We have an order from a rental firm that hires out washing gear to solar farms and roof contractors. They want a tracked solar panel cleaning robot, driven by radio, so that nobody has to walk on the glass. A different crew has it every week. It will be dragged in and out of vans, tilted every way and driven by people who skipped the instructions. We need 300 a year. It should wash a strip at least 1 m wide in one pass, at 20 m/min or more, on slopes up to 20 degrees. Neighbouring modules can have 20 mm gaps and stand 5 mm higher or lower. It must notice the edge of the array and stop, and stop if the radio drops out.

It stands in a van bay 1,350 mm wide under a shelf with 400 mm clear, and two people lift it, so keep it under 45 kg. Their chargers suit 25.2 V lithium packs. They want four hours on a charge, with an average draw of 150 W. Water comes through a trailing hose from their own pump, at up to 10 bar. That hose can pull with 100 N from any side, and somebody will also hang 100 N straight down on wherever it joins the machine. It works outdoors in the wet, so the electrics need IP65. The brush wears out first, and their workshop must be able to change it with hand tools.

You know our shop: sheet metal and machining, with assembly by hand. We have one welder, and we can take on two new tools for this job at most, so plan around that.

---

**Weight, grip and the 100 N hose**

I plan on 37 kg, which is 363 N. On 20 degrees the slope takes 363 x sin 20 = 124 N and the hose 100 N. If the whole cleaning head, estimated at 8.8 kg, leans on its bristles with a friction of 0.5, the brush drags with 43 N on the flat and 41 N on that slope. The tracks must therefore pull 265 N.

Each side gets its own 90 W brushless gearmotor. At 3,000 rpm that is 0.29 N m, and 38:1 at 80% gives 8.7 N m. On a 28-tooth T10 wheel with a pitch radius of 44.6 mm this makes 195 N a side, 390 N in all, at 79 rpm or 22 m/min. Spring brakes lock both sides when power goes.

The belts are 70 mm wide, with cleats and a centre guide. An idler, a drive wheel 390 mm behind it and four road wheels carry each one, so a 20 mm gap passes under without a wheel dropping in. The drive shaft runs in two 6902 bearings of its own, so belt pull stays out of the gearbox. At the 14 N m peak I allow 628 N on the wheel, 52 mm out from the side plate. The outer bearing then sees 628 x 23.5 / 17 = 870 N, against a static rating of about 2 kN.

**A brush that hangs instead of being held**

Two disc brushes could cover 1 m, but each would be 500 mm across and would put the head's weight far ahead of the tracks. A roller 130 mm across and 1,100 mm long does it with less overhang.

Fixing the roller rigidly to the hull fails on uneven modules. Its axis is 727 mm ahead of the drive wheels, so lifting the idlers by 5 mm lifts the brush by 5 x 727 / 390 = 9 mm. I hang the head on two pins in 12 mm holes instead, so it floats upward. Downward, an angle on the head beam bears on a box on the front beam. Sliding that angle over 15 mm sets the brush anywhere from 10 mm clear of the glass to 18 mm past first contact. Folded back by 116 degrees, the head rests on two dowels and an index plunger locks it. With the head down, the plunger drops into a notch instead, which still lets the brush rise 20 mm from its highest setting.

The brush motor is 45 mm across and the roller's core has a 36 mm bore, so it can't go inside. In line with the roller it would stick out some 150 mm where it gets knocked. I lay it behind the roller under a folded cover and drive with a 1:1 AT5 belt. 150 W at 6,000 rpm through 24:1 gives about 4.7 N m at 250 rpm, or 72 N at the bristles against the 43 N needed. An eccentric round the roller's bearing tensions the belt.

**Keeping the hose out of the tracks**

A plain fitting on the rear wall is simplest, but the first time a crew reverses, the tracks run over the hose. I use a boom that turns right round on the lid and reaches 750 mm from its swivel. Its tube is 38 x 1.5 mm. With 100 N hung near the tip, the bending at the spigot's end is 100 x 650 = 65 N m. On 1,510 mm³ that is 43 MPa. At the hose's slot 36 N m act on about 900 mm³, which is 40 MPa, or 120 with a threefold notch effect, against a yield strength of 170 MPa for 6063-T6. A channel bonded under the lid takes the moment on to the lid's ends. A friction ring holds the boom up while the lid is open.

Water runs through a brass cap and a stainless spindle, then through a tube to four flat-fan nozzles 273 mm apart. They pass 4 x 1.9 = 7.6 L/min at 3 bar. From about 77 mm up, a 145 degree fan reaches 243 mm to each side, so the fans overlap and cover the roller's ends. At the deepest brush setting they start 45 mm up and reach 144 mm, which leaves 15 mm of overlap and ends level with the roller.

**Hull and balance**

A hull bolted from profiles and panels has many joints that can work loose in hard use. I fold one 2 mm 5052 pan and weld it between two 5 mm side plates. Welding is then limited to the hull and the lid's corners. Handles, head and front sensors bolt to slotted 20 x 40 profile.

I estimate the centre of mass 99 mm behind the idlers. That gives 363 x 0.099 = 36 N m against a level hose pull of 100 N at 296 mm height, which is 30 N m. Only 6 N m are spare, and each 100 mm that the 4.5 kg battery moves forward costs 4.4. So the battery sits at the rear, on a shelf over the track motors, and the electronics box goes ahead of it on the floor.

The pack is 25.2 V and 26 Ah, or 655 Wh. The hull is vented and drained; battery, motors, sensors, box and plugs are each rated IP65 or better as bought. Every lead from the box ends in a plug, and leads of different pin-outs can't be swapped. The brush lead is gripped by a gland in the hull wall and has a sealed in-line plug, so the head comes off.

Four ultrasonic switches look down, outside the tracks in front and behind them at the rear, with their faces 82 mm above the glass in front and 90 mm at the rear. They switch at 120 mm, so a 5 mm step doesn't trip them.

**Making 300**

Sheet is lasered and bent; lugs and the stop box are milled from 6061; shafts and pins are turned from stainless. The two new tools are a die for the ribbed, toothed section of the end wheels and a mould for the belt cover. Slotted profile, corner brackets, the skirt holder and the toothed bar for the road wheels are catalogue sections.

The hull is welded and coated first, then takes rails, beam and running gear. The tracks go on with the idlers wound back. Box, battery and lid follow, and the head is built apart and pinned on last. To change the brush, the workshop takes off the belt cover and both pulleys with their belt, frees the eccentric, takes out two cross screws and draws the roller's shafts; the roller then drops out and is renewed with its core and hubs.

**Check against the brief**

The model that follows lacks the anchored line, the nose wheels, the front sensors' new place and a flexible feed hose, which are asked for below, and each of them holds up its release.

- Strip of 1 m: met, 1,100 mm.
- Speed: met on motor rating, 22 against 20 m/min at 24 V; to be tested on a nearly empty pack, which gives less.
- Bay: met. It is 1,197 mm wide from belt cover to idle shaft with the boom turned back, and 351 mm high with the head down, against 1,350 and 400. Folded it stands 428 mm high, too much for the shelf, so the plunger also locks the head when down, with enough play to float over steps if a crew leaves the lock in.
- Mass: met at 37 kg planned against 45, to be confirmed on the scales. Two people take about 180 N each. The handles sit beside the centre of mass, as 55 mm further back the machine would hang nose-down.
- Dragged and tilted every way: not shown. Upended, the head hangs on the plunger's 4 mm pin, 16 mm from its axis; what that pin bears in a jolting van has to be worked out.
- Slope of 20 degrees: missed with the hose pulling 100 N. The motors have the pull, but with the head leaning on its bristles the tracks press on the glass with only 341 - 81 = 260 N, and would need a friction of 265 / 260 = 1.02. Without the hose they need 165 / 260 = 0.63, which is to be tested on wet glass. On steep slopes somebody would have to carry the hose, so a line from an anchored reel above the array must take its 100 N and catch the machine if it slides. Where it can hook on and stay clear of boom, brush and tracks as the robot turns has to be worked out.
- Gaps of 20 mm: the tracks pass them, but whether the edge sensors ignore them is to be tested. Much wider ones are not safe, because the idlers are only 99 mm ahead of the centre of mass.
- Steps of 5 mm: to be tested at the deepest brush setting, where the skirt holder is 17 mm above the glass less the beams' give.
- Edge stop: to be tested. The front sensors are 149 mm ahead of the idlers, which is 0.4 s at full speed.
- Radio loss: to be tested. The receiver's failsafe must stop the drives.
- Four hours at 150 W: 655 / 150 = 4.4 h, but the average draw is to be tested. The three motors are rated 330 W together. An average above 164 W needs a larger pack, and one that has aged below 600 Wh must be replaced.
- Hose, level: missed on steep slopes, where a pull downhill can tip the robot forward. On flat glass it should stand, with 36 against 30 N m, which is to be tested. Two free wheels below the head's pins, 200 mm ahead of the idlers and 8 mm clear of the glass, so that a 5 mm step passes under them, must catch the nose; their margin on slopes has to be worked out. The front edge sensors are 51 mm behind these wheels and must move to the front of the hood, as the head fills the space between. How they keep their height over the glass there, while the brush is set and the head floats, and where their leads part when the head comes off, has to be worked out. The robot must then run on until the roller's axis reaches the edge, so that it washes that far, and stop within the 137 mm from there to the wheels, or 0.4 s at full speed, which is to be tested.
- Hose, 100 N down: missed with the boom turned forward, where 36 / 0.8 = 45 N near the tip lifts the tail. The boom's tube carries the load; how far the lid twists with the boom sideways is to be tested. With the new wheels it is 363 x 0.299 = 109 against 100 x 0.6 = 60 N m on the flat.
- 10 bar: the bought hoses, the tubes and the spray bar's push-in fittings are rated for it, the least being the polyamide tube with 14 bar at 60 C. The feed fitting, the clamped hose joints and the swivel's seal are to be tested.
- IP65: met for the bought electrical units by their ratings, not for the hull round them. The electronics box, once drilled for its sockets, is to be tested.
- 25.2 V pack, brush change with hand tools, two new tools: met.
- 300 a year: open. About six hulls and lids a week fall to one welder, whose hours must be added up.

Two things I don't accept. The stiff feed tube must be pulled from its fitting before the head is folded or the lid fully opened, or it kinks, and crews who skip the instructions won't do that. A flexible hose for 10 bar must replace it, and its loop has to be worked out. And the power button on the rear wall, which cuts the drives and sets the brakes, won't do as the only emergency stop. A red stop button on the lid, clear of the boom when it trails, is wired in the same circuit, and the transmitter must be ordered with one that cuts its signal, so that the failsafe stops the drives.

design.py (build123d, millimetres) builds the pieces and their assembly, and ends with product, the parts list, where each made piece names the folder of its shop programs. Its other words: bodies: what moves as one, the first standing still; joins: how the copies of a body hold; joints: a tree, each at 0 in the pose drawn; stops: copies that meet at the end of a range; couples: gears, screws, belts and cables; rolls: how it runs on the floor; cables: drawn only; order: each copy with the way it comes from, and how far; show: about six seconds of the product at work; along: threaded on before the wire is fixed; yearly: how many are made in a year; spec: the ratings, loads, sizes and flows of such a product; drives: what moves each axis. Part 1 of 4:

FILE: design.py
"""Tracked solar panel cleaning robot. It drives toward -y; +x is its left side; the hull's front wall is y = 0."""

import functools
from math import acos, atan2, cos, degrees, dist, hypot, pi, radians, sin, tan

from build123d import *


SIDES = (1, -1)  # left, right
UP, DOWN, LEFT, RIGHT, FRONT, REAR = (0, 0, 1), (0, 0, -1), (1, 0, 0), (-1, 0, 0), (0, -1, 0), (0, 1, 0)
CLEAR = {3: 3.4, 4: 4.5, 5: 5.5, 6: 6.6, 10: 10.5}  # clearance holes, ISO 273
PITCH = {3: 0.5, 4: 0.7, 5: 0.8, 6: 1, 10: 1.5}  # coarse threads, ISO 261
G14, G14_PITCH, G18, G18_PITCH = 13.16, 1.337, 9.73, 0.907  # pipe threads G1/4 and G1/8, ISO 228
WASHER_T, LARGE_WASHER_T, WAVE_WASHER_T = 1, 1.2, 0.5
B6902, B6901, B6001, B6804 = (15, 28, 7, 19.2), (12, 24, 6, 15.8), (12, 28, 8, 17.1), (20, 32, 7, 23.8)  # bore, outside, width, inner ring's outside
SEAT_D = B6001[1] - 0.02  # N7, for the outer rings of 6001 and 6902
EDGE_BREAK = 0.3  # on the cut edges of sheets too large to tumble

# Hull
HULL_L, HULL_HALF, HULL_TOP = 595, 206, 179
PAN_T, PLATE_T, RIM_W = 2, 5, 16
HULL_IN = HULL_HALF - PLATE_T
FLOOR_Z, NOSE_Y, NOSE_Z = 18, 55, 85  # floor and nose
TAIL_Z, TAIL_Y, KEEL_Y = 85, 558, 536
FLOOR_TOP = FLOOR_Z + PAN_T
HULL_LINE = [(0, HULL_TOP), (0, NOSE_Z), (NOSE_Y, FLOOR_Z), (KEEL_Y, FLOOR_Z), (TAIL_Y, TAIL_Z), (HULL_L, TAIL_Z), (HULL_L, HULL_TOP)]
VENT_L, VENT_H, VENT_PITCH, VENT_Z = 90, 14, 116, 105
BAFFLE_L, BAFFLE_GAP, BAFFLE_LOW, BAFFLE_TOP = 340, 14, 93, 144
DRAINS, DRAIN_D = [(s * x, y, z) for s in SIDES for x, y, z in ((190, 70, FLOOR_Z), (190, 520, FLOOR_Z), (100, 576, TAIL_Z))], 6
BUTTON_D, BUTTON_Z = 19, 161
LEAD_Z, SENSOR_LEAD_Y, PORT_Y, PORT_D = 103, 22, 48, 20.3  # the port takes the brush's lead on the left and the charge socket on the right
GLAND_L, GLAND_THREAD = 22, 10  # the brush lead's gland stands inside the hull, M20 x 1.5 to EN 62444
REAR_LEAD, GROMMET_D = (546, 122), 11  # a sensor's plug passes

# Slotted profile 20 x 40, 6 mm slot
BEAM_W, BEAM_H, SLOT_W, SLOT_LIP, SLOT_ROOM, SLOT_DEPTH, CORE_D = 20, 40, 6.2, 1.8, 11, 6.1, 4.2
CORE_THREAD = 13  # M5 in the cores
SLOTS = (BEAM_H / 4, -BEAM_H / 4)
BEAM_Z, FRONT_BEAM_L, RAIL_L, RAIL_BOLT_Y = 138, 664, 460, 438
RAIL_X = HULL_HALF + BEAM_W / 2
RAIL_SCREWS = [(y, BEAM_Z + h) for y in (80, 250) for h in SLOTS]
WALL_SCREWS, SUNK_D = [(s * 76, BEAM_Z + h) for s in SIDES for h in SLOTS], 9  # heads are sunk to the slots' floors
TIE_SCREWS, TIE_MOUNT_T = [(470, 100), (516, 100)], 3
HANDLE_Y, HANDLE_HOLES, HANDLE_OUT, FOOT_T = 210, 128, 60, 7  # beside the centre of mass

# Tracks: T10 toothed belt with a centre guide and bonded cleats
TOOTH_PITCH, WHEEL_TEETH, ROAD_TEETH, PITCH_LINE, TOOTH_H = 10, 28, 15, 0.92, 2.5
WHEEL_R, ROAD_R = (n * TOOTH_PITCH / (2 * pi) - PITCH_LINE for n in (WHEEL_TEETH, ROAD_TEETH))
TRACK_X, TRACK_W, TRACK_BACK, CLEAT_H, CLEAT_L, CLEAT_W, CLEATS = 258, 70, 4, 3, 12, 29, 42
GUIDE_W, GUIDE_H, GROOVE_W, GROOVE_H = 6, 4, 7, 4.5
AXLE_Z, ROAD_Z = (r + TRACK_BACK + CLEAT_H for r in (WHEEL_R, ROAD_R))
DRIVE_Y, WHEELBASE = 501, 390
IDLER_Y = DRIVE_Y - WHEELBASE
ROAD_YS = [IDLER_Y + d for d in (90, 150, 240, 300)]
WHEEL_W, SPOKES, SPOKE_T, RIM_R, HUB_R = 66, 12, 2.5, 37, 17.5
WHEEL_X = TRACK_X - WHEEL_W / 2
WHEEL_LIP, WHEEL_LIP_D, WHEEL_SEAT, WHEEL_CORE, WHEEL_PILOT = 2, 23, 4, 14, 18  # the pilot keeps the spacer in line for the axle
BAR_T, BAR_FRONT, BAR_REAR, BAR_TOP, JACK_W = 15, 173, 446, 43, 14
BAR_SCREWS = [(y, ROAD_Z + 2) for y in (231, 306, 381, 434)]
SLIDE_FRONT, SLIDE_REAR, SLIDE_H = 70, 160, 40
SLIDE_TIGHT, SLIDE_SLACK = 4, 12  # forward to tension the track, back to wind it off
SLIDE_SCREWS = [(y, AXLE_Z + h) for y in (86, 144) for h in (-11, 11)]
AXLE_D, AXLE_THREAD, AXLE_PITCH, AXLE_AF, AXLE_HEX = B6001[0] - 0.03, 12, 1.25, 17, 6
AXLE_SHOULDER = WHEEL_X + WHEEL_SEAT - HULL_HALF - BAR_T
AXLE_SPACER_L = WHEEL_W - WHEEL_LIP - WHEEL_SEAT - 2 * B6001[2]
AXLE_END = AXLE_SHOULDER + AXLE_SPACER_L + 2 * B6001[2] - 0.5
END_THREAD, END_DRILL, END_WASHER_T, HUB_WASHER_T = 14, 18, 1.5, 3  # M6 in the ends of axles and shafts

# Track drive, measured outward from the side plate
PILOT_D, MOTOR_PCD, MOTOR_D, MOTOR_L, MOTOR_SHAFT, MOTOR_SHAFT_L = 32, 45, 56, 178, 14, 24
FLANGE_W, FLANGE_T, BARREL_D, BARREL_L, SPIGOT_L = 58, 6, 35, 58, 2.5
SEAT_1, SEAT_2, SEAL_Z, SEAL_W, SLEEVE_D, HUB_Z, ENTRY_D, SPACER_PILOT = 25, 42, 52, 6, 18, 60, 28.5, 20.5
SHAFT_HEAD_D, SHAFT_STEP_D, SHAFT_BACK, SOCKET_Z, CHIP_D, CHIP_Z = 24, 19, -2, 21, 6, 17.5
KEY_W, KEY_L, KEY_Z, KEY_SINK, KEY_RISE = 5, 20, 72, 3, 2.3  # keys DIN 6885 A 5 x 5, in the wheel and on the gearbox
SHAFT_END = WHEEL_X + WHEEL_W - HULL_HALF - 1
POCKET_D, POCKET_L = 40, HULL_HALF + HUB_Z - WHEEL_X

# Edge sensors
SENSOR_W, SENSOR_H, SENSOR_HOLES = 26, 45, 18
SENSOR_D, SENSOR_L, SENSOR_IN, SENSOR_ROOM, WIRE_NOTCH = 18, 40, 34, 18.5, 4  # M18 x 1
SENSOR_SWITCH = 120  # from the sensor's face: the glass lies nearer, the roof beside a module farther
BRACKET_T, SENSOR_OFF, SENSOR_TOP, SENSOR_X = 2, 18, 133, 319
REAR_SENSOR_Y, REAR_SENSOR_TOP, REAR_BRACKET_TOP, REAR_SCREW_ZS = 581, 141, 170, (153, 164)

# The brush cable's in-line plug
PLUG_X, PLUG_Y, PLUG_Z, PLUG_HALF = 356, 18, 136, 20

# Head mount
PIVOT_Y, PIN_D, PIN_PLAY, LUG_R = -89, 12, 0.2, 17
TONGUE = (28, 6, 1.5)  # under a lug's foot, in the beam's slot
ARM_X, ARM_T, ARM_FOOT, ARM_HOLES = 262, 15, 60, 42
LUG_T, LUG_FOOT, LUG_HOLES, LUG_GAP = 12, 76, 54, 0.5
LUG_X = ARM_X + (ARM_T + LUG_T) / 2 + LUG_GAP
ARM_REACH = -PIVOT_Y - BEAM_W
PIN_GRIP, PIN_L, PIN_HEAD_D, PIN_HEAD_T, PIN_HOLE_D, PIN_WASHER_T = ARM_T + LUG_T + LUG_GAP, 38, 19, 4, 2.5, 2.5
HEAD_LIFT, HEAD_SINK = 116, 7.9
DOWEL_D, DOWEL_L, DOWEL_R, RELIEF_ARC, RELIEF_DEPTH = 6, 20, 12.5, 64, 5.2  # a dowel in each arm lug stops the folded head
LOCK_R, LOCK_TURN, LOCK_THREAD, LOCK_PIN, LOCK_STROKE, LOCK_HOLE = 16, 45, 6, 4, 4, 4.5  # an index plunger in the right head lug locks it there
LOCK_FLOAT = 12  # how far the head can still lift when it is locked down
RING_SWING = [-197.5, 73.5]  # a pin turns until its clip's ring meets the screws of the head's lug
PIN_HOLE = PIN_GRIP + PIN_WASHER_T + 1.6
BOX_W, BOX_OUT, BOX_WALL, BOX_LOW, BOX_STEP, BOX_KNEE, BOX_HOLES, BOX_CORNER = 94, 45, 7, -60, -15, 23, 54, 6.5

# Head: u runs from the roller's axis to the pins, w is square to it and upward
HEAD_TILT, PIVOT_U, BEAM_U, MOTOR_U, HEAD_BEAM_L = 28, 155, 104, 145, 1140
HEAD_HALF, BEAM_FRONT, BEAM_REAR = HEAD_BEAM_L / 2, BEAM_U - BEAM_W / 2, BEAM_U + BEAM_W / 2
BRUSH_Y, BRUSH_Z = PIVOT_Y - PIVOT_U * cos(radians(HEAD_TILT)), BEAM_Z - PIVOT_U * sin(radians(HEAD_TILT))
ANGLE_L, ANGLE_T, ANGLE_H, ANGLE_OUT, ANGLE_NOSE, ANGLE_HOLES = 100, 6, 75, 45, 4, 60
DEPTH_RANGE = [-6.5, 8.5]  # from bristles 10 clear of the glass to 18 past first contact
ANGLE_LOW = ((BEAM_REAR + ANGLE_OUT - ANGLE_NOSE) * cos(radians(HEAD_TILT)) + ANGLE_NOSE + BRUSH_Y + BEAM_W + BOX_OUT) / sin(radians(HEAD_TILT)) - ANGLE_NOSE  # the nose lies on the stop box
END_T, CASE_R, IDLE_R, BEARING_LIP_D = 10, 30, 22, 24
ECCENTRIC_D, THROW, ECCENTRIC_GROOVE_D, ECCENTRIC_GROOVE_W, SPANNER_D, SPANNER_PCD = 44, 1, 42, 4.2, 4, 35  # tensions the belt
GUSSET_LEG, GUSSET_T, GUSSET_WEB, GUSSET_HOLE = 48, 5, 32, 39
COVER_H, COVER_WALL, COVER_HOLE_US, WELL_D = 33, 2.5, (32.5, 112.5), 10
BRUSH_D, BRUSH_L, BRUSH_X, BRUSH_ROWS = 130, 1100, -4, 100
ROLLER_D, ROLLER_WALL, PLUG_L, ROLL_PIN_D, ROLL_PIN_L, ROLL_PIN_Z = 40, 2, 50, 5, 50, 21
HUB_FLANGE_D, HUB_FLANGE_T, COLLAR_D, COLLAR_L, HUB_BORE_L, CROSS_Z = 44, 3, 30, 12, 24, 9
PULLEY_TEETH, BELT_PITCH, BELT_W, BELT_LINE, PULLEY_BORE, PULLEY_Z, PULLEY_L, PULLEY_SCREW = 26, 5, 16, 0.61, 12, 2, 27, 23.5  # AT5
PULLEY_R = PULLEY_TEETH * BELT_PITCH / (2 * pi) - BELT_LINE
PULLEY_KEY_W, PULLEY_KEY_L, PULLEY_KEY_Z, PULLEY_KEY_SINK = 4, 16, 19.5, 2.5  # key DIN 6885 A 4 x 4
BRUSH_MOTOR_X, BRUSH_MOTOR_D, BRUSH_MOTOR_L, BRUSH_PILOT, BRUSH_PCD = 545, 45, 146, 26, 35
MOUNT_T, MOUNT_NECK, MOUNT_BORE, MOUNT_RECESS, MOUNT_SINK = 6, 28, 20, 2.5, (8, 4.4)  # the brush motor's flange, and the counterbores of its screws
GUARD_FROM, GUARD_TO, GUARD_T, GUARD_SCREWS = 396, 558, 2, (408, 549)
GUARD_LINE = [(BEAM_FRONT, 22), (BEAM_REAR + 1, 22), (BEAM_REAR + 8, 29), (174, 29), (174, -22)]

# Hood: its outer face, from the roller's axis, by lengths and headings
HOOD_L, HOOD_T, HOOD_START = 1140, 1.5, (5.5, 95)
HOOD_RUN = [(10.5, 267), (50, 177), (67, 238), (24, 173), (39, 250)]  # lip, top, slope, ledge, apron
STRAP_X, STRAP_W, STRAP_T, STRAP_STUDS, STRAP_NOSE, TIE_FROM, TIE_TO, TIE_DROP = 217, 40, 4, (14, 34), 42, 48, 76, 18
HOLDER_TOP, HOLDER_LOW, HOLDER_T, SKIRT_SCREW, SKIRT_LOW, SKIRT_BACK = 26, 48, 1.5, 32, 78, (5, 7)
SKIRT_XS = (-556, -182, 182, 556)
NOZZLE_PITCH, BAR_H, TUBE_D, FITTING_HALF, TUBE_STOP, TEE_LEAN = 273, 26, 10, 23, 8, 25
NOZZLE_XS = [k * NOZZLE_PITCH for k in (-1.5, -0.5, 0.5, 1.5)]

# Lid
LID_T, LID_TOP, LID_LOW, LID_HALF, LIP_HALF, LIP_LOW = 1.5, 215, 182.5, 202, 212, 170
LID_RETURN, GASKET_W, GASKET_T = 12, 8, 5
HINGE_X, HINGE_Z, HINGE_W, HINGE_HOLES, HINGE_T, HINGE_OUT, KNUCKLE_D, LID_OPEN = 125, 181, 40, 25, 4, 10, 13, 100
LATCH_X, LATCH_Z, LATCH_OUT, LATCH_OPEN, LATCH_SCREW_ZS, KEEPER_Z, KEEPER_HOLES = 165, 138, 11, 40, (152, 166), 203, 12
LAMP_Y, LAMP_D, LAMP_HOLE = 503, 43, 22
STOP_AT, STOP_D, STOP_H, STOP_IN, STOP_DISC = (165, LAMP_Y), 40, 33, 28, (LAMP_HOLE + 0.3, 60, 1)  # the disc's bore, outside and thickness
ANTENNA_AT, ANTENNA_D, ANTENNA_H, ANTENNA_STUD, ANTENNA_IN, ANTENNA_CLIP = (-73, 106), 40, 10, 12, 14, (-96, 60)

# Boom, measured up from the lid
BOOM_Y, BOOM_SWING = 48, 12
HAT_T, HAT_H, HAT_HALF, HAT_BRIM, HAT_L, HAT_HOLES = 4, 47, 36, 59, 58, (98, 40)
CHANNEL_HALF, CHANNEL_H, CHANNEL_T, CHANNEL_FROM, CHANNEL_TO = 60, 26, 2, 4, 560
LANYARD_Y, LANYARD_Z, EYE_T, EYE_L, CLIP_X, CLIP_YS, CLIP_WAY = 120, 198, 1.5, 18, 20, (110, 420), 5
LANYARD_RISE = 18  # with the lid open
BLOCK_W, BLOCK_H, PORT_Z, PORT_THREAD, WATER_D = 38, 38, 18, 11, 7
BLOCK_FLANGE, BLOCK_FLANGE_T, BLOCK_PCD, BLOCK_BORE = 56, 8, 48, 30
SPINDLE_LOW, SPINDLE_HEAD_D, SPINDLE_COLLAR, SPINDLE_AF, COLLAR_TOP, NOSE_D, SPINDLE_TOP, ORING_Z = 2, 35, 27, 24, 53.5, 14, 118, 112
PORT_FACE, PORT_SPOT_D, RISER_TOP, BUNG_L = 13, 19, 70, 8
NIPPLE_AF, NIPPLE_HEX, NIPPLE_NECK, NIPPLE_THREAD = 24, 7, 18, 8.5
BRAKE_D, BRAKE_T, SPRING_BORE, SPRING_H = 52, 3, 42, 3.3  # the swivel's friction brake
BRAKE_CONE, BRAKE_WEAR = 2, 0.5  # the ring bears on its 45 degree rim alone, and has room above it to wear
TOWER_D, TOWER_LOW, TOWER_TOP, TOWER_BORE, TOWER_FLAT = 58, 48, 112, 23, 22
BOOM_SEATS, CAP_SEAT_D = (54.5, 94), 35
CAP_D, CAP_LOW, CAP_TOP, CAP_PORT_Z, CAP_FLAT, CAP_SCREW_Z, CAP_SCREW_TURNS = 45, 103, 136, 125, 20, 107.5, (60, 120)
BOOM_Z, BOOM_D, BOOM_WALL, BOOM_END, BOOM_SLOT, BOOM_SLOT_W, BOOM_SCREW_R = 81, 38, 1.5, 742, (372, 430), 18, 62
SPIGOT_LONG, SPIGOT_FLOOR, SPIGOT_BORE = 60, 15, 17
HOSE_D, HOSE_BORE, HOSE_KNEE, HOSE_END, FEED_FITTING_L = 14, 8, 406, 895, 23
HOSE_BEND = 21  # the tightest that a braided hose is formed to
BARB_D, BARB_BORE, BARB_L, TAIL_HEX, JOINER_COLLAR, BAND_W, BAND_T, BAND_OFF = 8.4, 5.5, 20, 9, 3, 9, 0.7, 5
END_PLUG_IN, END_PLUG_OUT, END_PLUG_ROUND, END_PLUG_BORE = 20, 8, 6, 14.3

# Battery and electrics
BATTERY, BATTERY_Y, CHARGE_AT, GRIP = (270, 130, 84), 484, (-100, 62), (8, 80, 20)
TRAY_Z, TRAY_WALL, TRAY_EAR, CLAMP_HALF, CLAMP_W = 84, 18, 26, 178, 50  # the pack lies over the track motors, against the head's weight
TRAY_PLAY = 0.3  # on each side, between the coated side plates
TRAY_HALF = HULL_IN - TRAY_PLAY
PAD, PAD_X, PAD_GAP = (40, CLAMP_W, 6), 100, 4.5
CLAMP_STUDS = [(s * 165, 0) for s in SIDES]
CASE, CASE_Y, CASE_WALL, CASE_LID, CASE_EAR = (300, 190, 70), 265, 3, 30, 4
CASE_STUDS = [(s * 160, CASE_Y + d) for s in SIDES for d in (-80, 80)]
CASE_POSTS = [(s * 142, d) for s in SIDES for d in (-87, 87)]
DECK, DECK_Z = (280, 172, 3), 8
DECK_SCREWS = [(s * 132, d) for s in SIDES for d in (-66, 66)]
BOARD, BOARD_Y, BOARD_HOLES, STANDOFF_L = (140, 76, 1.6), -46, (130, 66), 12
DRIVER, DRIVER_Y, DRIVER_XS, DRIVER_HOLES = (44, 66, 26), 36, {"right": -96, "left": 30, "brush": 96}, 54
FUSE_AT, RELAY_AT, TERMINAL_AT, RECEIVER_AT, EAR_T = (-50, 56), (-20, 56), (-34, 8), (-100, -70), 3
FUSE, RELAY, TERMINAL, TAB = (20, 34, 24), (30, 34, 28), (36, 16, 16), 6
RECEIVER, INLET_IN, BUTTON_L, PORT_IN = (44, 24, 14), 8, 30, 14
# Panel connectors: mounting thread, its pitch, hexagon, nose thread, its pitch, nose's length, plug's ring, plug's end
M8_KINDS = ("Signal", "Six-pole", "Five-pole")  # round connectors M8, IEC 61076-2-104; no one of them mates with another
CONNECTORS = {"Battery": (16, 1.5, 21, 18, 1, 12, 22, 28), "Motor": (20, 1.5, 24, 18, 1, 12, 22, 38), **dict.fromkeys(M8_KINDS, (12, 1.5, 15, 8, 1, 10, 10, 32)), "Antenna": (6.35, 0.706, 9.5, 6.35, 0.706, 10, 9, 26)}
PANEL_NUTS = {"Battery": "Panel nut M16", "Motor": "Panel nut M20", **dict.fromkeys(M8_KINDS, "Panel nut M12"), "Antenna": "Coaxial nut"}
MOTOR_SOCKET_Z, SIGNAL_SOCKET_Z = 26, 54
PANEL_XS = {"rear left": 90, "front left": 60, "lamp": 30, "antenna": 0, "front right": -30, "button": -60, "rear right": -90}
PANEL_KINDS = {**dict.fromkeys(PANEL_XS, "Signal"), "lamp": "Six-pole", "button": "Five-pole", "antenna": "Antenna"}
SOCKETS = {"front left": (54, -22), "rear left": (54, -8), "lamp": (54, 6), "front right": (-54, -22), "rear right": (-54, -8), "button": (-54, 6), "receiver": (-32, -30),
           "right": (-50, 29), "supply": (-33, 29), "contactor": (-20, 29), "right brake": (-7, 29), "left brake": (6, 29), "left": (24, 29), "brush": (46, 29)}


# ---------------------------------------------------------------- sketch helpers

def outline(corners):
    """A face through corners (x, y), or (x, y, radius) where one is rounded."""
    marks = []
    for k, corner in enumerate(corners):
        before, here, after = (Vector(*c[:2]) for c in (corners[k - 1], corner, corners[(k + 1) % len(corners)]))
        if len(corner) == 2:
            marks.append([here])
            continue
        a, b = (before - here).normalized(), (after - here).normalized()
        half = acos(a.dot(b)) / 2
        marks.append([here + a * (corner[2] / tan(half)), here + (a + b).normalized() * (corner[2] / sin(half) - corner[2]), here + b * (corner[2] / tan(half))])
    edges = []
    for mark, following in zip(marks, marks[1:] + marks[:1]):
        if len(mark) == 3:
            edges.append(Edge.make_three_point_arc(*mark))
        if (mark[-1] - following[0]).length > 1e-6:
            edges.append(Edge.make_line(mark[-1], following[0]))
    face = Face(Wire(edges))
    return face if face.normal_at().Z > 0 else outline(corners[::-1])


def folded(line, t):
    """The section of a sheet that lies to the left of line, bent at a radius of one thickness."""
    ways = [(Vector(*b) - Vector(*a)).normalized() for a, b in zip(line, line[1:])]
    near, far = [], []
    for k, point in enumerate(line):
        a, b = ways[max(k - 1, 0)], ways[min(k, len(ways) - 1)]
        other = Vector(*point) + Vector(-a.Y - b.Y, a.X + b.X) * (t / (1 + a.dot(b)))
        radii = [(), ()] if k in (0, len(ways)) else [(2 * t,), (t,)] if a.cross(b).Z > 0 else [(t,), (2 * t,)]
        near.append((*point, *radii[0]))
        far.append((other.X, other.Y, *radii[1]))
    return outline(near + far[::-1])


def cut_edges(sheet):
    """Where a sheet's two faces meet its outline and its openings."""
    faces = sheet.faces().sort_by(SortBy.AREA)
    skin, edges = list(faces[-2:]), []
    for face in skin:
        for edge in face.edges():
            middle, other = edge @ 0.5, next(f for f in faces if f != face and edge in f.edges())
            if other.normal_at(middle).dot(face.normal_at(middle)) < 0.5:
                edges.append(edge)
            elif other not in skin:
                skin.append(other)
    return edges


def half_section(profile):
    """Points (diameter, z) as a face to revolve about z."""
    return Plane.XZ * outline([(d / 2, *rest) for d, *rest in profile])


def tapped(d, thread, depth, pitch=None):
    """A blind tapped hole down from z = 0."""
    core = round(d - (pitch or PITCH[d]), 1)
    return Solid.revolve(half_section([(0, 0), (d, 0), (d, -thread), (core, -thread), (core, -depth), (0, -depth - 0.18 * core)]), 360, Axis.Z)


def polar(r, angle):
    return r * cos(radians(angle)), r * sin(radians(angle))


def ahead(point, length, heading):
    return tuple(p + d for p, d in zip(point, polar(length, heading)))


def frame(origin, z=(0, 0, 1), x=None):
    """A place whose z axis points along z."""
    return Location(Plane(origin, x_dir=x or ((0, 0, -1) if abs(z[0]) > 0.9 else (1, 0, 0)), z_dir=z))


def toothed(r, teeth, top, bottom, depth):
    """A toothed wheel's section, with a gap on its x axis."""
    edges, step, half = [], 360 / teeth, degrees(top / 2 / r)
    for k in range(teeth):
        floor = [ahead(polar(r - depth, k * step), s * bottom / 2, k * step + 90) for s in (-1, 1)]
        gap = [polar(r, k * step - half), *floor, polar(r, k * step + half)]
        edges += [Edge.make_line(a, b) for a, b in zip(gap, gap[1:])]
        edges.append(Edge.make_three_point_arc(gap[-1], polar(r, (k + 0.5) * step), polar(r, (k + 1) * step - half)))
    return Face(Wire(edges))


def round_loop(span, r, count, height):
    """Even places, by the pitch radius r, round two wheels span apart; each lies at height from the line of centres, y outward."""
    places, length = [], 2 * span + 2 * pi * r
    for k in range(count):
        lap, s = divmod(k * length / count + 1e-9, length / 2)
        turn = 180 * lap + degrees(max(s - span, 0) / r)
        centre = (min(s, span) - span / 2) * (1 - 2 * lap)
        places.append(Location(ahead((centre, 0), height, turn - 90), turn + 180))
    return places


def lug_nose(reach):
    """A lug's side, from its foot on x = 0 to a round nose about x = reach."""
    rise = degrees(atan2(BEAM_H / 2, FOOT_T - reach) - acos(LUG_R / hypot(BEAM_H / 2, reach - FOOT_T)))
    touch = [ahead((reach, 0), LUG_R, s * rise) for s in (-1, 1)]
    root = [touch[1], (FOOT_T, BEAM_H / 2), (0, BEAM_H / 2), (0, -BEAM_H / 2), (FOOT_T, -BEAM_H / 2), touch[0]]
    return Face(Wire([Edge.make_three_point_arc(touch[0], (reach + LUG_R, 0), touch[1]), *(Edge.make_line(a, b) for a, b in zip(root, root[1:]))]))


@functools.cache
def profile_section():
    """Slotted profile 20 x 40, with six slots and two cores."""
    slot = [(SLOT_W / 2, 1), (SLOT_W / 2, -SLOT_LIP), (SLOT_ROOM / 2, -SLOT_LIP), (SLOT_ROOM / 2, -3.4), (2.8, -SLOT_DEPTH)]
    void = [(8.2, 2.8), (6.1, 2.8), (2.8, 6.1)]
    void += [(-x, y) for x, y in void[::-1]]
    with BuildSketch() as section:
        RectangleRounded(BEAM_W, BEAM_H, 2)
        mouths = [Location((s * BEAM_W / 2, h), -90 * s) for s in SIDES for h in SLOTS] + [Location((0, s * BEAM_H / 2), 90 - 90 * s) for s in SIDES]
        with Locations(*mouths):
            add(outline(slot + [(-x, y) for x, y in slot[::-1]]), mode=Mode.SUBTRACT)
        add(outline(void + [(x, -y) for x, y in void[::-1]]), mode=Mode.SUBTRACT)
        with Locations(*[(0, h) for h in SLOTS]):
            Circle(CORE_D / 2, mode=Mode.SUBTRACT)
    return section.sketch


@functools.cache
def wheel_section():
    """Extruded stock of the end wheels: T10 teeth, ribs and a hub."""
    with BuildSketch() as windows:
        Circle(RIM_R)
        Circle(HUB_R, mode=Mode.SUBTRACT)
        with PolarLocations(RIM_R / 2, SPOKES):
            Rectangle(RIM_R + 2, SPOKE_T, mode=Mode.SUBTRACT)
    with BuildSketch() as section:
        add(toothed(WHEEL_R, WHEEL_TEETH, 6.4, 4, TOOTH_H + 0.1))
        add(windows.sketch, mode=Mode.SUBTRACT)
        Circle(WHEEL_CORE / 2, mode=Mode.SUBTRACT)
    return section.sketch


@functools.cache
def road_section():
    """Toothed bar T10, as sold for pulleys."""
    return toothed(ROAD_R, ROAD_TEETH, 6.6, 4, TOOTH_H + 0.1)


HOOD_LINE = [HOOD_START]
for run in HOOD_RUN:
    HOOD_LINE.append(ahead(HOOD_LINE[-1], *run))


def on_hood(face, along, x=0, out=0):
    """A place on a face of the hood (0 lip to 4 apron), from that face's rear edge; z points out of the hood, y rearward."""
    heading = HOOD_RUN[face][1]
    return frame((x, *ahead(ahead(HOOD_LINE[face], along, heading), out, heading - 90)), (0, *polar(1, heading - 90)))


# ---------------------------------------------------------------- hull and frame

HINGE_SCREW_XS = [s * HINGE_X + d * HINGE_HOLES / 2 for s in SIDES for d in SIDES]
MOTOR_HOLES = [polar(MOTOR_PCD / 2, 45 + 90 * k) for k in range(4)]


def make_hull_pan(deburred=True):
    with BuildPart() as part:
        extrude(Plane.YZ * folded([(RIM_W, HULL_TOP), *HULL_LINE, (HULL_L - RIM_W, HULL_TOP)], PAN_T), HULL_IN, both=True)
        with BuildSketch(Plane.XZ.offset(-HULL_L)):
            with Locations(*[(k * VENT_PITCH, VENT_Z) for k in (-1, 0, 1)]):
                SlotOverall(VENT_L, VENT_H)
            with Locations((0, BUTTON_Z)):
                Circle(BUTTON_D / 2 + 0.15)
        extrude(amount=PAN_T, mode=Mode.SUBTRACT)
        with Locations(*DRAINS):
            Hole(DRAIN_D / 2, PAN_T)
        if deburred:
            chamfer(cut_edges(part.part), EDGE_BREAK)
        with BuildSketch(Plane.XZ):
            with Locations(*WALL_SCREWS):
                Circle(CLEAR[5] / 2)
            with Locations(*[(x, HINGE_Z - HINGE_HOLES / 2) for x in HINGE_SCREW_XS]):
                Circle(2.7)  # clinch nuts M4
        extrude(amount=-PAN_T, mode=Mode.SUBTRACT)
        with Locations(*[frame((s * LATCH_X, HULL_L, z), REAR) for s in SIDES for z in LATCH_SCREW_ZS]):
            Hole(CLEAR[4] / 2, PAN_T)
        with Locations(*[(*p, FLOOR_Z) for p in CASE_STUDS]):
            Hole(2.5, PAN_T)  # clinch studs M5
    return part.part


def make_vent_baffle():
    """Keeps spray from the rear slots off the battery."""
    with BuildPart() as part:
        line = [(0, BAFFLE_TOP), (0, BAFFLE_TOP - 16), (-BAFFLE_GAP, BAFFLE_TOP - 16 - BAFFLE_GAP), (-BAFFLE_GAP, BAFFLE_LOW)]
        extrude(Plane.YZ * folded(line[::-1], PAN_T), BAFFLE_L / 2, both=True)
    return part.part


def side_outline():
    return outline([(*p, PAN_T if p == (TAIL_Y, TAIL_Z) else 2 * PAN_T) for p in HULL_LINE])


def make_side_plate(deburred=True):
    """x runs rearward and y up."""
    with BuildPart() as part:
        extrude(side_outline(), PLATE_T)
        if deburred:
            chamfer(cut_edges(part.part), EDGE_BREAK)
        with Locations((DRIVE_Y, AXLE_Z)):
            Hole(PILOT_D / 2)
            with Locations(*MOTOR_HOLES):
                Hole(CLEAR[5] / 2)
        with Locations(*RAIL_SCREWS, *BAR_SCREWS, *TIE_SCREWS, *[(RAIL_BOLT_Y, BEAM_Z + h) for h in SLOTS], *[(REAR_SENSOR_Y, z) for z in REAR_SCREW_ZS]):
            Hole(CLEAR[5] / 2)
        with Locations(REAR_LEAD, (SENSOR_LEAD_Y, LEAD_Z)):
            Hole(GROMMET_D / 2)
        with Locations((PORT_Y, LEAD_Z)):
            Hole(PORT_D / 2)
        with BuildSketch():
            with Locations(*[(y + (SLIDE_SLACK - SLIDE_TIGHT) / 2, z) for y, z in SLIDE_SCREWS]):
                SlotCenterToCenter(SLIDE_SLACK + SLIDE_TIGHT, CLEAR[5])
        extrude(amount=PLATE_T, mode=Mode.SUBTRACT)
    return part.part


def make_side_rail():
    with BuildPart() as part:
        extrude(profile_section(), RAIL_L)
        with Locations(*[(0, h, 0) for h in SLOTS]):
            Hole(2.5, CORE_THREAD)
        with Locations(*[frame((0, h, RAIL_BOLT_Y), (1, 0, 0)) for h in SLOTS]):
            Hole(CLEAR[5] / 2)
    return part.part


FRONT_BEAM_HOLES = [(BEAM_W / 2, h, x) for x in (*(s * RAIL_X for s in SIDES), *(x for x, _ in WALL_SCREWS[::2])) for h in SLOTS]


def make_front_beam():
    """Its front face is +x."""
    with BuildPart() as part:
        extrude(profile_section(), FRONT_BEAM_L / 2, both=True)
        with Locations(*[frame(p, (1, 0, 0)) for p in FRONT_BEAM_HOLES]):
            CounterBoreHole(CLEAR[5] / 2, SUNK_D / 2, SLOT_DEPTH)
    return part.part


def make_head_beam():
    with BuildPart() as part:
        extrude(profile_section(), HEAD_HALF, both=True)
        with Locations(*[(0, h, s * HEAD_HALF) for s in SIDES for h in SLOTS]):
            Hole(2.5, CORE_THREAD)
    return part.part


LUG_PLANE = Plane((0, 0, 0), x_dir=(0, 0, 1), z_dir=(-1, 0, 0))


def tongue_outline():
    return outline([(a * TONGUE[0] / 2, SLOTS[0] + b * TONGUE[1] / 2, 1) for a, b in ((-1, -1), (1, -1), (1, 1), (-1, 1))])


def make_lug(reach, thickness, foot, holes):
    """A lug on its foot: the foot lies on z = 0, the pin along x."""
    with BuildPart() as part:
        Box(foot, BEAM_H, FOOT_T, align=(Align.CENTER, Align.CENTER, Align.MIN))
        extrude(LUG_PLANE * lug_nose(reach), thickness / 2, both=True)
        extrude(tongue_outline(), -TONGUE[2])
        with GridLocations(holes, BEAM_H / 2, 2, 2):
            Hole(CLEAR[5] / 2)
        with Locations(*[frame((s * thickness / 2, 0, reach), (s, 0, 0)) for s in SIDES]):
            CounterSinkHole(PIN_D / 2, PIN_D / 2 + 0.4, counter_sink_angle=90)
    return part.part


def on_cheek(x, reach, r, turn):
    """A point of a lug, r from its pin and turned from the nose toward +y."""
    along, up = polar(r, turn)
    return x, up, reach + along


LUG_REACH, FOLDED = PIVOT_U - BEAM_REAR, HEAD_LIFT - HEAD_TILT
DOWEL_AT = on_cheek(0, ARM_REACH, DOWEL_R, FOLDED + 180 - RELIEF_ARC)
LOCK_AT = on_cheek(-ARM_T / 2, ARM_REACH, LOCK_R, FOLDED + LOCK_TURN)
PLUNGER_AT = on_cheek(LUG_T / 2, LUG_REACH, LOCK_R, 180 - LOCK_TURN)


def lock_notch():
    """Where the plunger stands in the arm lug while the head is down, open to the rim; its ends let the head float."""
    down = LOCK_TURN - HEAD_TILT
    (a, b), (c, d) = [[ahead(polar(r, turn), s * LOCK_HOLE / 2, turn + 90) for r in (LOCK_R - LOCK_HOLE / 2, LUG_R + 3)] for s, turn in ((-1, down - HEAD_SINK), (1, down + LOCK_FLOAT))]
    return LUG_PLANE.offset(ARM_T / 2) * (Pos(ARM_REACH, 0, 0) * outline([(*a, 1.5), b, d, (*c, 1.5)]))


def make_arm_lug():
    """+y is up. The dowel is pressed in from either side; the plunger drops into the blind hole when the head is folded, and into the notch when it is down."""
    with BuildPart() as part:
        add(make_lug(ARM_REACH, ARM_T, ARM_FOOT, ARM_HOLES))
        with Locations(frame(DOWEL_AT, (1, 0, 0))):
            Hole(DOWEL_D / 2)
        with Locations(frame(LOCK_AT, (-1, 0, 0))):
            Hole(LOCK_HOLE / 2, LOCK_STROKE + 1)
        extrude(lock_notch(), LOCK_STROKE + 1, dir=(1, 0, 0), mode=Mode.SUBTRACT)
    return part.part


def dowel_relief():
    """The way of the dowel round the head lug's nose, open to the rim."""
    with BuildSketch(LUG_PLANE.offset(LUG_T / 2)) as relief:
        with BuildLine():
            arcs = [CenterArc((LUG_REACH, 0), r, -RELIEF_ARC, 2 * RELIEF_ARC) for r in (DOWEL_R - 0.5, LUG_R)]
            for end in (0, 1):
                Line(arcs[0] @ end, arcs[1] @ end)
        make_face()
        offset(amount=DOWEL_D / 2)
    return relief.sketch


def make_head_lug():
    """Its -x cheek lies toward the arm lug."""
    with BuildPart() as part:
        add(make_lug(LUG_REACH, LUG_T, LUG_FOOT, LUG_HOLES))
        extrude(dowel_relief(), RELIEF_DEPTH, dir=(1, 0, 0), mode=Mode.SUBTRACT)
        with Locations(frame(PLUNGER_AT, (1, 0, 0))):
            Hole(LOCK_THREAD / 2)
    return part.part


PIN_PROFILE = [(PIN_D - 2, PIN_L), (PIN_D - PIN_PLAY, PIN_L - 1), (PIN_D - PIN_PLAY, 0), (PIN_HEAD_D, 0), (PIN_HEAD_D, 0.6 - PIN_HEAD_T), (PIN_HEAD_D - 1.2, -PIN_HEAD_T)]


def make_head_pin():
    with BuildPart() as part:
        revolve(half_section([(0, PIN_L), *PIN_PROFILE, (0, -PIN_HEAD_T)]), Axis.Z)
        with Locations(frame((0, 0, PIN_HOLE), (1, 0, 0))):
            Hole(PIN_HOLE_D / 2)
    return part.part


BOX_SIDE = [(0, BEAM_H / 2), (0, BOX_LOW, 12), (BOX_OUT, BOX_LOW), (BOX_OUT, BOX_STEP), (BOX_KNEE, BOX_STEP, 9), (BOX_WALL, BEAM_H / 2)]


def box_pocket():
    with BuildSketch(Plane.ZX) as pocket:
        with Locations((0, BOX_OUT / 2)):
            RectangleRounded(BOX_W - 2 * BOX_WALL, BOX_OUT - 2 * BOX_WALL, BOX_CORNER)
    return pocket.sketch


def make_stop_box():
    """The depth angle bears on its front wall. x runs forward from the beam, y up."""
    with BuildPart() as part:
        extrude(outline(BOX_SIDE), BOX_W / 2, both=True)
        extrude(box_pocket(), -BOX_LOW, both=True, mode=Mode.SUBTRACT)
        with Locations(*[frame((0, h, s * BOX_HOLES / 2), (1, 0, 0)) for s in SIDES for h in SLOTS]):
            Hole(CLEAR[5] / 2, BOX_WALL + 1)
    return part.part


SENSOR_SCREWS = [(a * SENSOR_HOLES / 2, b * SENSOR_HOLES / 2) for a in SIDES for b in SIDES]


def make_sensor_housing():
    """Hangs from z = 0; the lead is laid in a notch toward +y, which the bracket closes."""
    with BuildPart() as part:
        with BuildSketch():
            RectangleRounded(SENSOR_W, SENSOR_W, 1.5)
        extrude(amount=-SENSOR_H)
        Hole(SENSOR_D / 2)
        Hole(SENSOR_ROOM / 2, SENSOR_H - END_THREAD)
        with Locations(*SENSOR_SCREWS):
            add(tapped(3, 8, 10), mode=Mode.SUBTRACT)
        Box(WIRE_NOTCH, SENSOR_W, WIRE_NOTCH, align=(Align.CENTER, Align.MIN, Align.MAX), mode=Mode.SUBTRACT)
    return part.part


def make_sensor_bracket(line, holes):
    """Its foot lies on the sensor housing, its back on the plane y = SENSOR_OFF."""
    with BuildPart() as part:
        extrude(Plane.YZ * folded([(-SENSOR_W / 2, 0), (SENSOR_OFF, 0), *line], BRACKET_T), SENSOR_W / 2, both=True)
        with Locations(*SENSOR_SCREWS):
            Hole(CLEAR[3] / 2, BRACKET_T)
        with Locations(*holes):
            Hole(CLEAR[5] / 2, BRACKET_T)
    return part.part


def make_front_sensor_bracket():
    top = BEAM_Z + BEAM_H / 2 - SENSOR_TOP
    return make_sensor_bracket([(SENSOR_OFF, top), (SENSOR_OFF + BEAM_W, top)],
                               [frame((0, SENSOR_OFF, BEAM_Z + SLOTS[0] - SENSOR_TOP), (0, 1, 0)), frame((0, SENSOR_OFF + BEAM_W / 2, top))])


def make_rear_sensor_bracket():
    return make_sensor_bracket([(SENSOR_OFF, REAR_BRACKET_TOP - REAR_SENSOR_TOP)], [frame((0, SENSOR_OFF, z - REAR_SENSOR_TOP), (0, 1, 0)) for z in REAR_SCREW_ZS])


# ---------------------------------------------------------------- running gear

def make_wheel_bar():
    """Carries four stub axles and, in its nose, the jack screw. x runs rearward and y up."""
    with BuildPart() as part:
        extrude(outline([(BAR_FRONT, FLOOR_Z, 4), (BAR_REAR, FLOOR_Z, 4), (BAR_REAR, BAR_TOP, 4), (BAR_FRONT + JACK_W, BAR_TOP, 3), (BAR_FRONT + JACK_W, AXLE_Z + 9, 3), (BAR_FRONT, AXLE_Z + 9, 3)]), BAR_T)
        with Locations(*[(y, ROAD_Z) for y in ROAD_YS]):
            Hole(AXLE_THREAD / 2)
        with Locations(*BAR_SCREWS):
            Hole(2.5)
        with Locations(frame((BAR_FRONT, AXLE_Z, BAR_T / 2), (1, 0, 0))):
            Hole(2.5, JACK_W)
    return part.part


def make_idler_slide():
    with BuildPart() as part:
        with BuildSketch():
            with Locations(((SLIDE_FRONT + SLIDE_REAR) / 2, AXLE_Z)):
                RectangleRounded(SLIDE_REAR - SLIDE_FRONT, SLIDE_H, 4)
        extrude(amount=BAR_T)
        with Locations((IDLER_Y, AXLE_Z)):
            Hole(AXLE_THREAD / 2)
        with Locations(*SLIDE_SCREWS):
            Hole(2.5)
    return part.part


AXLE_PROFILE = [(B6001[0] - 2.4, AXLE_END), (AXLE_D, AXLE_END - 1.2), (AXLE_D, AXLE_SHOULDER), (16, AXLE_SHOULDER), (16, AXLE_HEX), (20, AXLE_HEX - 1), (20, 0),
                (10, 0), (10, -2), (AXLE_THREAD, -2), (AXLE_THREAD, 1.5 - BAR_T), (AXLE_THREAD - 2, 0.5 - BAR_T)]


def make_stub_axle():
    with BuildPart() as part:
        revolve(half_section([(0, AXLE_END), *AXLE_PROFILE, (0, 0.5 - BAR_T)]), Axis.Z)
        with BuildSketch():
            RegularPolygon(AXLE_AF / 2, 6, major_radius=False)
        extrude(amount=AXLE_END, both=True, mode=Mode.INTERSECT)
        with Locations((0, 0, AXLE_END)):
            add(tapped(6, END_THREAD, END_DRILL), mode=Mode.SUBTRACT)
    return part.part


def make_ring(bore, outside, length):
    with BuildPart() as part:
        with BuildSketch():
            Circle(outside / 2)
            Circle(bore / 2, mode=Mode.SUBTRACT)
        extrude(amount=length)
    return part.part


AXLE_SPACER = (13, 16, AXLE_SPACER_L)  # bore, outside, length
DRIVE_SPACER = (16, 19, SEAT_2 - SEAT_1 - B6902[2])
SEAL_SLEEVE = (B6902[0] + 0.1, SLEEVE_D, HUB_Z - SEAT_2 - B6902[2])
SLEEVE_PROFILE = [(SLEEVE_D - 1, 0), (SLEEVE_D, 1), SEAL_SLEEVE[1:]]


def make_axle_spacer():
    return make_ring(*AXLE_SPACER)


def make_drive_spacer():
    return make_ring(*DRIVE_SPACER)


def make_seal_sleeve():
    with BuildPart() as part:
        bore, _, length = SEAL_SLEEVE
        revolve(half_section([(bore, 0), *SLEEVE_PROFILE, (bore, length)]), Axis.Z)
    return part.part


def shoulder(low, high, relief, pilot):
    """The land between two bearing seats: it bears on the outer rings alone, and pilots the spacer."""
    return [(SEAT_D, low), (relief, low), (relief, low + 1), (pilot, low + 1), (pilot, high - 1), (relief, high - 1), (relief, high), (SEAT_D, high)]


WHEEL_LAND = (WHEEL_SEAT + B6001[2], WHEEL_W - WHEEL_LIP - B6001[2])
WHEEL_BORE = [(SEAT_D + 1, 0), (SEAT_D, 0.5), *shoulder(*WHEEL_LAND, WHEEL_LIP_D, WHEEL_PILOT), (SEAT_D, WHEEL_W - 0.5), (SEAT_D + 1, WHEEL_W)]
DRIVE_BORE = [(POCKET_D, 0), (POCKET_D, POCKET_L), (B6902[0] + 1, POCKET_L), (B6902[0], POCKET_L + 0.5), (B6902[0], WHEEL_W)]
KEYWAY_R = B6902[0] / 2 + KEY_RISE


def make_wheel(section, r, bore, keyed=False):
    with BuildPart() as part:
        extrude(section, WHEEL_W)
        revolve(half_section([(0, 0), *bore, (0, WHEEL_W)]), Axis.Z, mode=Mode.SUBTRACT)
        with BuildSketch(Plane.XY.offset(WHEEL_W / 2)):
            Circle(r + 1)
            Circle(r - GROOVE_H, mode=Mode.SUBTRACT)
        extrude(amount=GROOVE_W / 2, both=True, mode=Mode.SUBTRACT)
        if keyed:
            Box(KEYWAY_R, KEY_W, WHEEL_W, align=(Align.MIN, Align.CENTER, Align.MIN), mode=Mode.SUBTRACT)
    return part.part


def make_drive_wheel():
    return make_wheel(wheel_section(), WHEEL_R, DRIVE_BORE, keyed=True)


def make_idler_wheel():
    return make_wheel(wheel_section(), WHEEL_R, WHEEL_BORE)


def make_road_wheel():
    return make_wheel(road_section(), ROAD_R, WHEEL_BORE)


BARREL_PROFILE = [(BARREL_D - 1, BARREL_L), (BARREL_D, BARREL_L - 0.5), (BARREL_D, FLANGE_T)]
PILOT_PROFILE = [(PILOT_D - 0.04, 0), (PILOT_D - 0.04, 0.5 - SPIGOT_L), (PILOT_D - 1, -SPIGOT_L)]
HOUSING_LAND, FLANGE_CORNER = (SEAT_1 + B6902[2], SEAT_2), 3
HOUSING_BORE = [(ENTRY_D, -SPIGOT_L), (ENTRY_D, SEAT_1 - 1), (SEAT_D, SEAT_1), *shoulder(*HOUSING_LAND, BEARING_LIP_D, SPACER_PILOT), (SEAT_D, BARREL_L - 0.5), (SEAT_D + 1, BARREL_L)]


def make_drive_housing():
    with BuildPart() as part:
        with BuildSketch():
            RectangleRounded(FLANGE_W, FLANGE_W, FLANGE_CORNER)
        extrude(amount=FLANGE_T)
        revolve(half_section([(0, BARREL_L), *BARREL_PROFILE, *PILOT_PROFILE, (0, -SPIGOT_L)]), Axis.Z)
        revolve(half_section([(0, -SPIGOT_L), *HOUSING_BORE, (0, BARREL_L)]), Axis.Z, mode=Mode.SUBTRACT)
        with Locations(*MOTOR_HOLES):
            Hole(CLEAR[5] / 2)
    return part.part


SHAFT_D, JOURNAL_D = B6902[0] - 0.03, B6902[0] + 0.01  # where a hub slides on; m5 in a bearing
SHAFT_PROFILE = [(B6902[0] - 1, SHAFT_END), (SHAFT_D, SHAFT_END - 0.5), (SHAFT_D, SEAT_2 + B6902[2] + 1), (JOURNAL_D, SEAT_2 + B6902[2] + 0.5), (JOURNAL_D, SEAT_1),
                 (SHAFT_STEP_D, SEAT_1), (SHAFT_STEP_D, SEAT_1 - 1), (SHAFT_HEAD_D, SEAT_1 - 1), (SHAFT_HEAD_D, SHAFT_BACK)]
SHAFT_SOCKET = [(MOTOR_SHAFT + 1, SHAFT_BACK), (MOTOR_SHAFT, SHAFT_BACK + 0.5), (MOTOR_SHAFT, SOCKET_Z)]
SOCKET_KEYWAY_R = MOTOR_SHAFT / 2 + KEY_RISE


def keyway(floor, z, length, width):
    """The floor of a keyway on a shaft's +x side; it is P9, tight on a key of that width."""
    with BuildSketch(Plane.YZ.offset(floor)) as slot:
        with Locations((0, z)):
            SlotOverall(length, width - 0.02, rotation=90)
    return slot.sketch


def wheel_keyway():
    return keyway(B6902[0] / 2 - KEY_SINK, KEY_Z, KEY_L, KEY_W)


def make_drive_shaft():
    """The gearbox's keyed shaft goes into its closed socket; the keyway runs out in a cross hole."""
    with BuildPart() as part:
        revolve(half_section([(0, SHAFT_END), *SHAFT_PROFILE, *SHAFT_SOCKET, (0, SOCKET_Z)]), Axis.Z)
        with Locations((0, 0, SHAFT_END)):
            add(tapped(6, END_THREAD, END_DRILL), mode=Mode.SUBTRACT)
        extrude(wheel_keyway(), SHAFT_HEAD_D, mode=Mode.SUBTRACT)
        with Locations((0, 0, SHAFT_BACK)):
            Box(SOCKET_KEYWAY_R, KEY_W, CHIP_Z - SHAFT_BACK, align=(Align.MIN, Align.CENTER, Align.MIN), mode=Mode.SUBTRACT)
        with Locations(frame((SHAFT_HEAD_D / 2, 0, CHIP_Z), (1, 0, 0))):
            Hole(CHIP_D / 2, SHAFT_HEAD_D / 2)
    return part.part


# ---------------------------------------------------------------- head

def angle_slots():
    with BuildSketch(Plane.XZ) as slots:
        low, high = SLOTS[1] - DEPTH_RANGE[1], SLOTS[0] - DEPTH_RANGE[0]
        with Locations(*[(s * ANGLE_HOLES / 2, (low + high) / 2 - ANGLE_LOW) for s in SIDES]):
            SlotCenterToCenter(high - low, CLEAR[5], rotation=90)
    return slots.sketch


def make_depth_angle():
    """Lies on the head beam's rear face; its slots set how far the head sinks."""
    with BuildPart() as part:
        extrude(Plane.YZ * outline([(0, 0), (ANGLE_OUT, 0, ANGLE_NOSE), (ANGLE_OUT, ANGLE_T), (ANGLE_T, ANGLE_T), (ANGLE_T, ANGLE_H), (0, ANGLE_H)]), ANGLE_L / 2, both=True)
        extrude(angle_slots(), -ANGLE_T, mode=Mode.SUBTRACT)
    return part.part


GUSSET_TAPS = [(BEAM_FRONT - GUSSET_HOLE, h) for h in SLOTS]
CORE_HOLES = [(BEAM_U, h) for h in SLOTS]


def bearing_seat():
    """For a 6902 that goes in from the top of an end plate, which faces outward."""
    shoulder = END_T - B6902[2]
    return Solid.revolve(half_section([(0, 0), (BEARING_LIP_D, 0), (BEARING_LIP_D, shoulder), (SEAT_D, shoulder), (SEAT_D, END_T - 0.4), (SEAT_D + 0.8, END_T), (0, END_T)]), 360, Axis.Z)

def make_end_plate(shape, taps):
    """x is the head's u, y its w."""
    with BuildPart() as part:
        extrude(shape, END_T)
        with Locations(*CORE_HOLES):
            Hole(CLEAR[5] / 2)
        with Locations(*taps):
            Hole(2.5)
    return part.part


def case_outline(r):
    return outline([(-r, -r, r), (MOTOR_U + r, -r, r), (MOTOR_U + r, r, r), (-r, r, r)])


def idle_outline():
    return outline([(-IDLE_R, -IDLE_R, IDLE_R - 1), (BEAM_REAR, -BEAM_H / 2, 2), (BEAM_REAR, BEAM_H / 2, 2), (-IDLE_R, IDLE_R, IDLE_R - 1)])


COVER_TAPS = [(u, 0) for u in COVER_HOLE_US]
ECCENTRIC_SCREW = frame((0, -CASE_R, END_T / 2), (0, -1, 0))
BRUSH_MOTOR_HOLES = [polar(BRUSH_PCD / 2, 45 + 90 * k) for k in range(4)]
MOTOR_SEAT_D = B6901[1] - 0.02  # N7; one bore takes the motor's flange and the bearing behind the pulley


def make_drive_end_plate():
    with BuildPart() as part:
        add(make_end_plate(case_outline(CASE_R), GUSSET_TAPS + COVER_TAPS))
        for u, w, d in ((0, THROW, ECCENTRIC_D), (MOTOR_U, 0, MOTOR_SEAT_D)):
            with Locations((u, w, END_T)):
                CounterSinkHole(d / 2, d / 2 + 0.4, counter_sink_angle=90)
        with Locations(*[(MOTOR_U + u, w, END_T) for u, w in BRUSH_MOTOR_HOLES]):
            CounterBoreHole(CLEAR[4] / 2, MOUNT_SINK[0] / 2, MOUNT_SINK[1])
        with Locations(ECCENTRIC_SCREW):
            Hole(2, CASE_R / 2)
    return part.part


BUSH_D, GROOVE_LOW, GROOVE_HIGH = ECCENTRIC_D - 0.05, (END_T - ECCENTRIC_GROOVE_W) / 2, (END_T + ECCENTRIC_GROOVE_W) / 2
ECCENTRIC_PROFILE = [(ECCENTRIC_D - 1, 0), (BUSH_D, 0.5), (BUSH_D, GROOVE_LOW), (ECCENTRIC_GROOVE_D, GROOVE_LOW), (ECCENTRIC_GROOVE_D, GROOVE_HIGH), (BUSH_D, GROOVE_HIGH), (BUSH_D, END_T)]
SPANNER_HOLES = [(s * SPANNER_PCD / 2, 0) for s in SIDES]


def make_belt_eccentric():
    """Carries the roller's bearing; a pin spanner turns it from the inner side, and a set screw in its groove holds it."""
    with BuildPart() as part:
        revolve(half_section([(0, 0), *ECCENTRIC_PROFILE, (0, END_T)]), Axis.Z)
        with Locations((0, -THROW)):
            add(bearing_seat(), mode=Mode.SUBTRACT)
        with Locations(*SPANNER_HOLES):
            Hole(SPANNER_D / 2, SPANNER_D)
    return part.part


def make_idle_end_plate():
    with BuildPart() as part:
        add(make_end_plate(idle_outline(), GUSSET_TAPS))
        add(bearing_seat(), mode=Mode.SUBTRACT)
    return part.part


@functools.cache
def gusset_section():
    """Corner bracket profile, as sold for slotted frames."""
    void = GUSSET_WEB - 6
    with BuildSketch() as section:
        add(outline([(0, 0, 1), (GUSSET_LEG, 0, 0.5), (GUSSET_LEG, GUSSET_T, 1), (GUSSET_WEB, GUSSET_T, 1), (GUSSET_T, GUSSET_WEB, 1), (GUSSET_T, GUSSET_LEG, 1), (0, GUSSET_LEG, 0.5)]))
        add(outline([(GUSSET_T, GUSSET_T, 1.5), (void, GUSSET_T, 1.5), (GUSSET_T, void, 1.5)]), mode=Mode.SUBTRACT)
    return section.sketch


def make_gusset():
    with BuildPart() as part:
        extrude(gusset_section(), BEAM_H / 2, both=True)
        with Locations(*[frame((GUSSET_HOLE, 0, h), (0, 1, 0)) for h in SLOTS], *[frame((0, GUSSET_HOLE, h), (1, 0, 0)) for h in SLOTS]):
            Hole(CLEAR[5] / 2, GUSSET_T)
    return part.part


WELL_FLOOR, DRAFT, DRAIN = 3, 1, (8, 2)
COVER_R = CASE_R - 0.5


def cover_body(wall):
    """The cover's outside, or with wall its inside; both are drafted."""
    with BuildPart() as part:
        extrude(case_outline(COVER_R - wall), COVER_H - wall, taper=DRAFT)
        fillet(part.edges().group_by(Axis.Z)[-1], 3.5 - wall)
        top, d = COVER_H - wall, WELL_D + 1.6 * wall
        mouth = d + 2 * top * tan(radians(DRAFT))
        well = [(0, 0), (d, 0), (mouth, top, 1), (mouth + 4, top), (0, top)] if wall else [(0, WELL_FLOOR), (d, WELL_FLOOR, 0.6), (mouth, top), (0, top)]
        with Locations(*COVER_TAPS):
            add(Solid.revolve(half_section(well), 360, Axis.Z), mode=Mode.SUBTRACT)
    return part.part


def drain():
    """A notch at the rim's lowest point."""
    with BuildPart() as notch:
        with BuildSketch(Location(polar(COVER_R, 270 - HEAD_TILT), -HEAD_TILT)):
            Rectangle(DRAIN[0], 4 * COVER_WALL)
        extrude(amount=DRAIN[1], taper=5)
    return notch.part


def make_belt_cover():
    with BuildPart() as part:
        add(cover_body(0))
        add(cover_body(COVER_WALL), mode=Mode.SUBTRACT)
        with Locations(*COVER_TAPS):
            Hole(CLEAR[5] / 2)
        add(drain(), mode=Mode.SUBTRACT)
    return part.part


ROLL_PINS = [frame((0, 0, s * (BRUSH_L / 2 - ROLL_PIN_Z)), (1, 0, 0)) for s in SIDES]


def make_roller_core():
    with BuildPart() as part:
        with BuildSketch():
            Circle(ROLLER_D / 2)
            Circle(ROLLER_D / 2 - ROLLER_WALL, mode=Mode.SUBTRACT)
        extrude(amount=BRUSH_L / 2, both=True)
        with Locations(*ROLL_PINS):
            Hole(ROLL_PIN_D / 2)
    return part.part


PLUG_D, HUB_END, CROSS_SEAT = ROLLER_D - 2 * ROLLER_WALL - 0.25, HUB_FLANGE_T + COLLAR_L, 10.5  # epoxy fills the gap to the core
HUB_PROFILE = [(COLLAR_D - 1, HUB_END), (COLLAR_D, HUB_END - 0.5), (COLLAR_D, HUB_FLANGE_T), (HUB_FLANGE_D, HUB_FLANGE_T), (HUB_FLANGE_D, 0), (PLUG_D, 0), (PLUG_D, 1 - PLUG_L), (PLUG_D - 2, -PLUG_L)]
HUB_BORE = [(B6902[0], HUB_END - HUB_BORE_L), (B6902[0], HUB_END - 0.5), (B6902[0] + 1, HUB_END)]


def make_roller_hub():
    with BuildPart() as part:
        revolve(half_section([*HUB_PROFILE, (0, -PLUG_L), (0, HUB_END - HUB_BORE_L), *HUB_BORE]), Axis.Z)
        with Locations(frame((0, 0, -ROLL_PIN_Z), (1, 0, 0))):
            Hole(ROLL_PIN_D / 2)
        with Locations(frame((COLLAR_D / 2, 0, CROSS_Z), (1, 0, 0))):
            CounterBoreHole(CLEAR[5] / 2, 4.5, COLLAR_D / 2 - CROSS_SEAT)
    return part.part


# Head shafts are measured outward from the end plates' outer faces
END_X = HEAD_HALF + END_T
CROSS_AT = {s: BRUSH_L / 2 + s * BRUSH_X + CROSS_Z - END_X for s in SIDES}
PULLEY_END, PULLEY_SEAT_D, IDLE_PLAY = PULLEY_Z + PULLEY_L, PULLEY_BORE - 0.03, 0.7
STUB_D, PULLER_THREAD, PULLER_DRILL = B6902[0] - 0.02, 10, 13  # the stubs slide into the hubs by hand; the idle one floats in its bearing, greased, and an M6 screw draws it


def roller_journal(s, top):
    """Its tip stands on the floor of the hub's bore, which brings the cross holes in line."""
    tip = CROSS_AT[s] - CROSS_Z + HUB_END - HUB_BORE_L
    seat = [(JOURNAL_D, top), (JOURNAL_D, top - B6902[2] - 0.5), (STUB_D, top - B6902[2] - 1)] if s > 0 else [(STUB_D, top)]  # tight in the bearing that takes the belt's pull
    return [(SLEEVE_D, top), *seat, (STUB_D, tip + 1), (B6902[0] - 2, tip)]


DRIVE_STUB_PROFILE = [(PULLEY_BORE - 1, PULLEY_END), (PULLEY_SEAT_D, PULLEY_END - 0.5), (PULLEY_SEAT_D, PULLEY_Z), (SLEEVE_D, PULLEY_Z), *roller_journal(1, 0)]
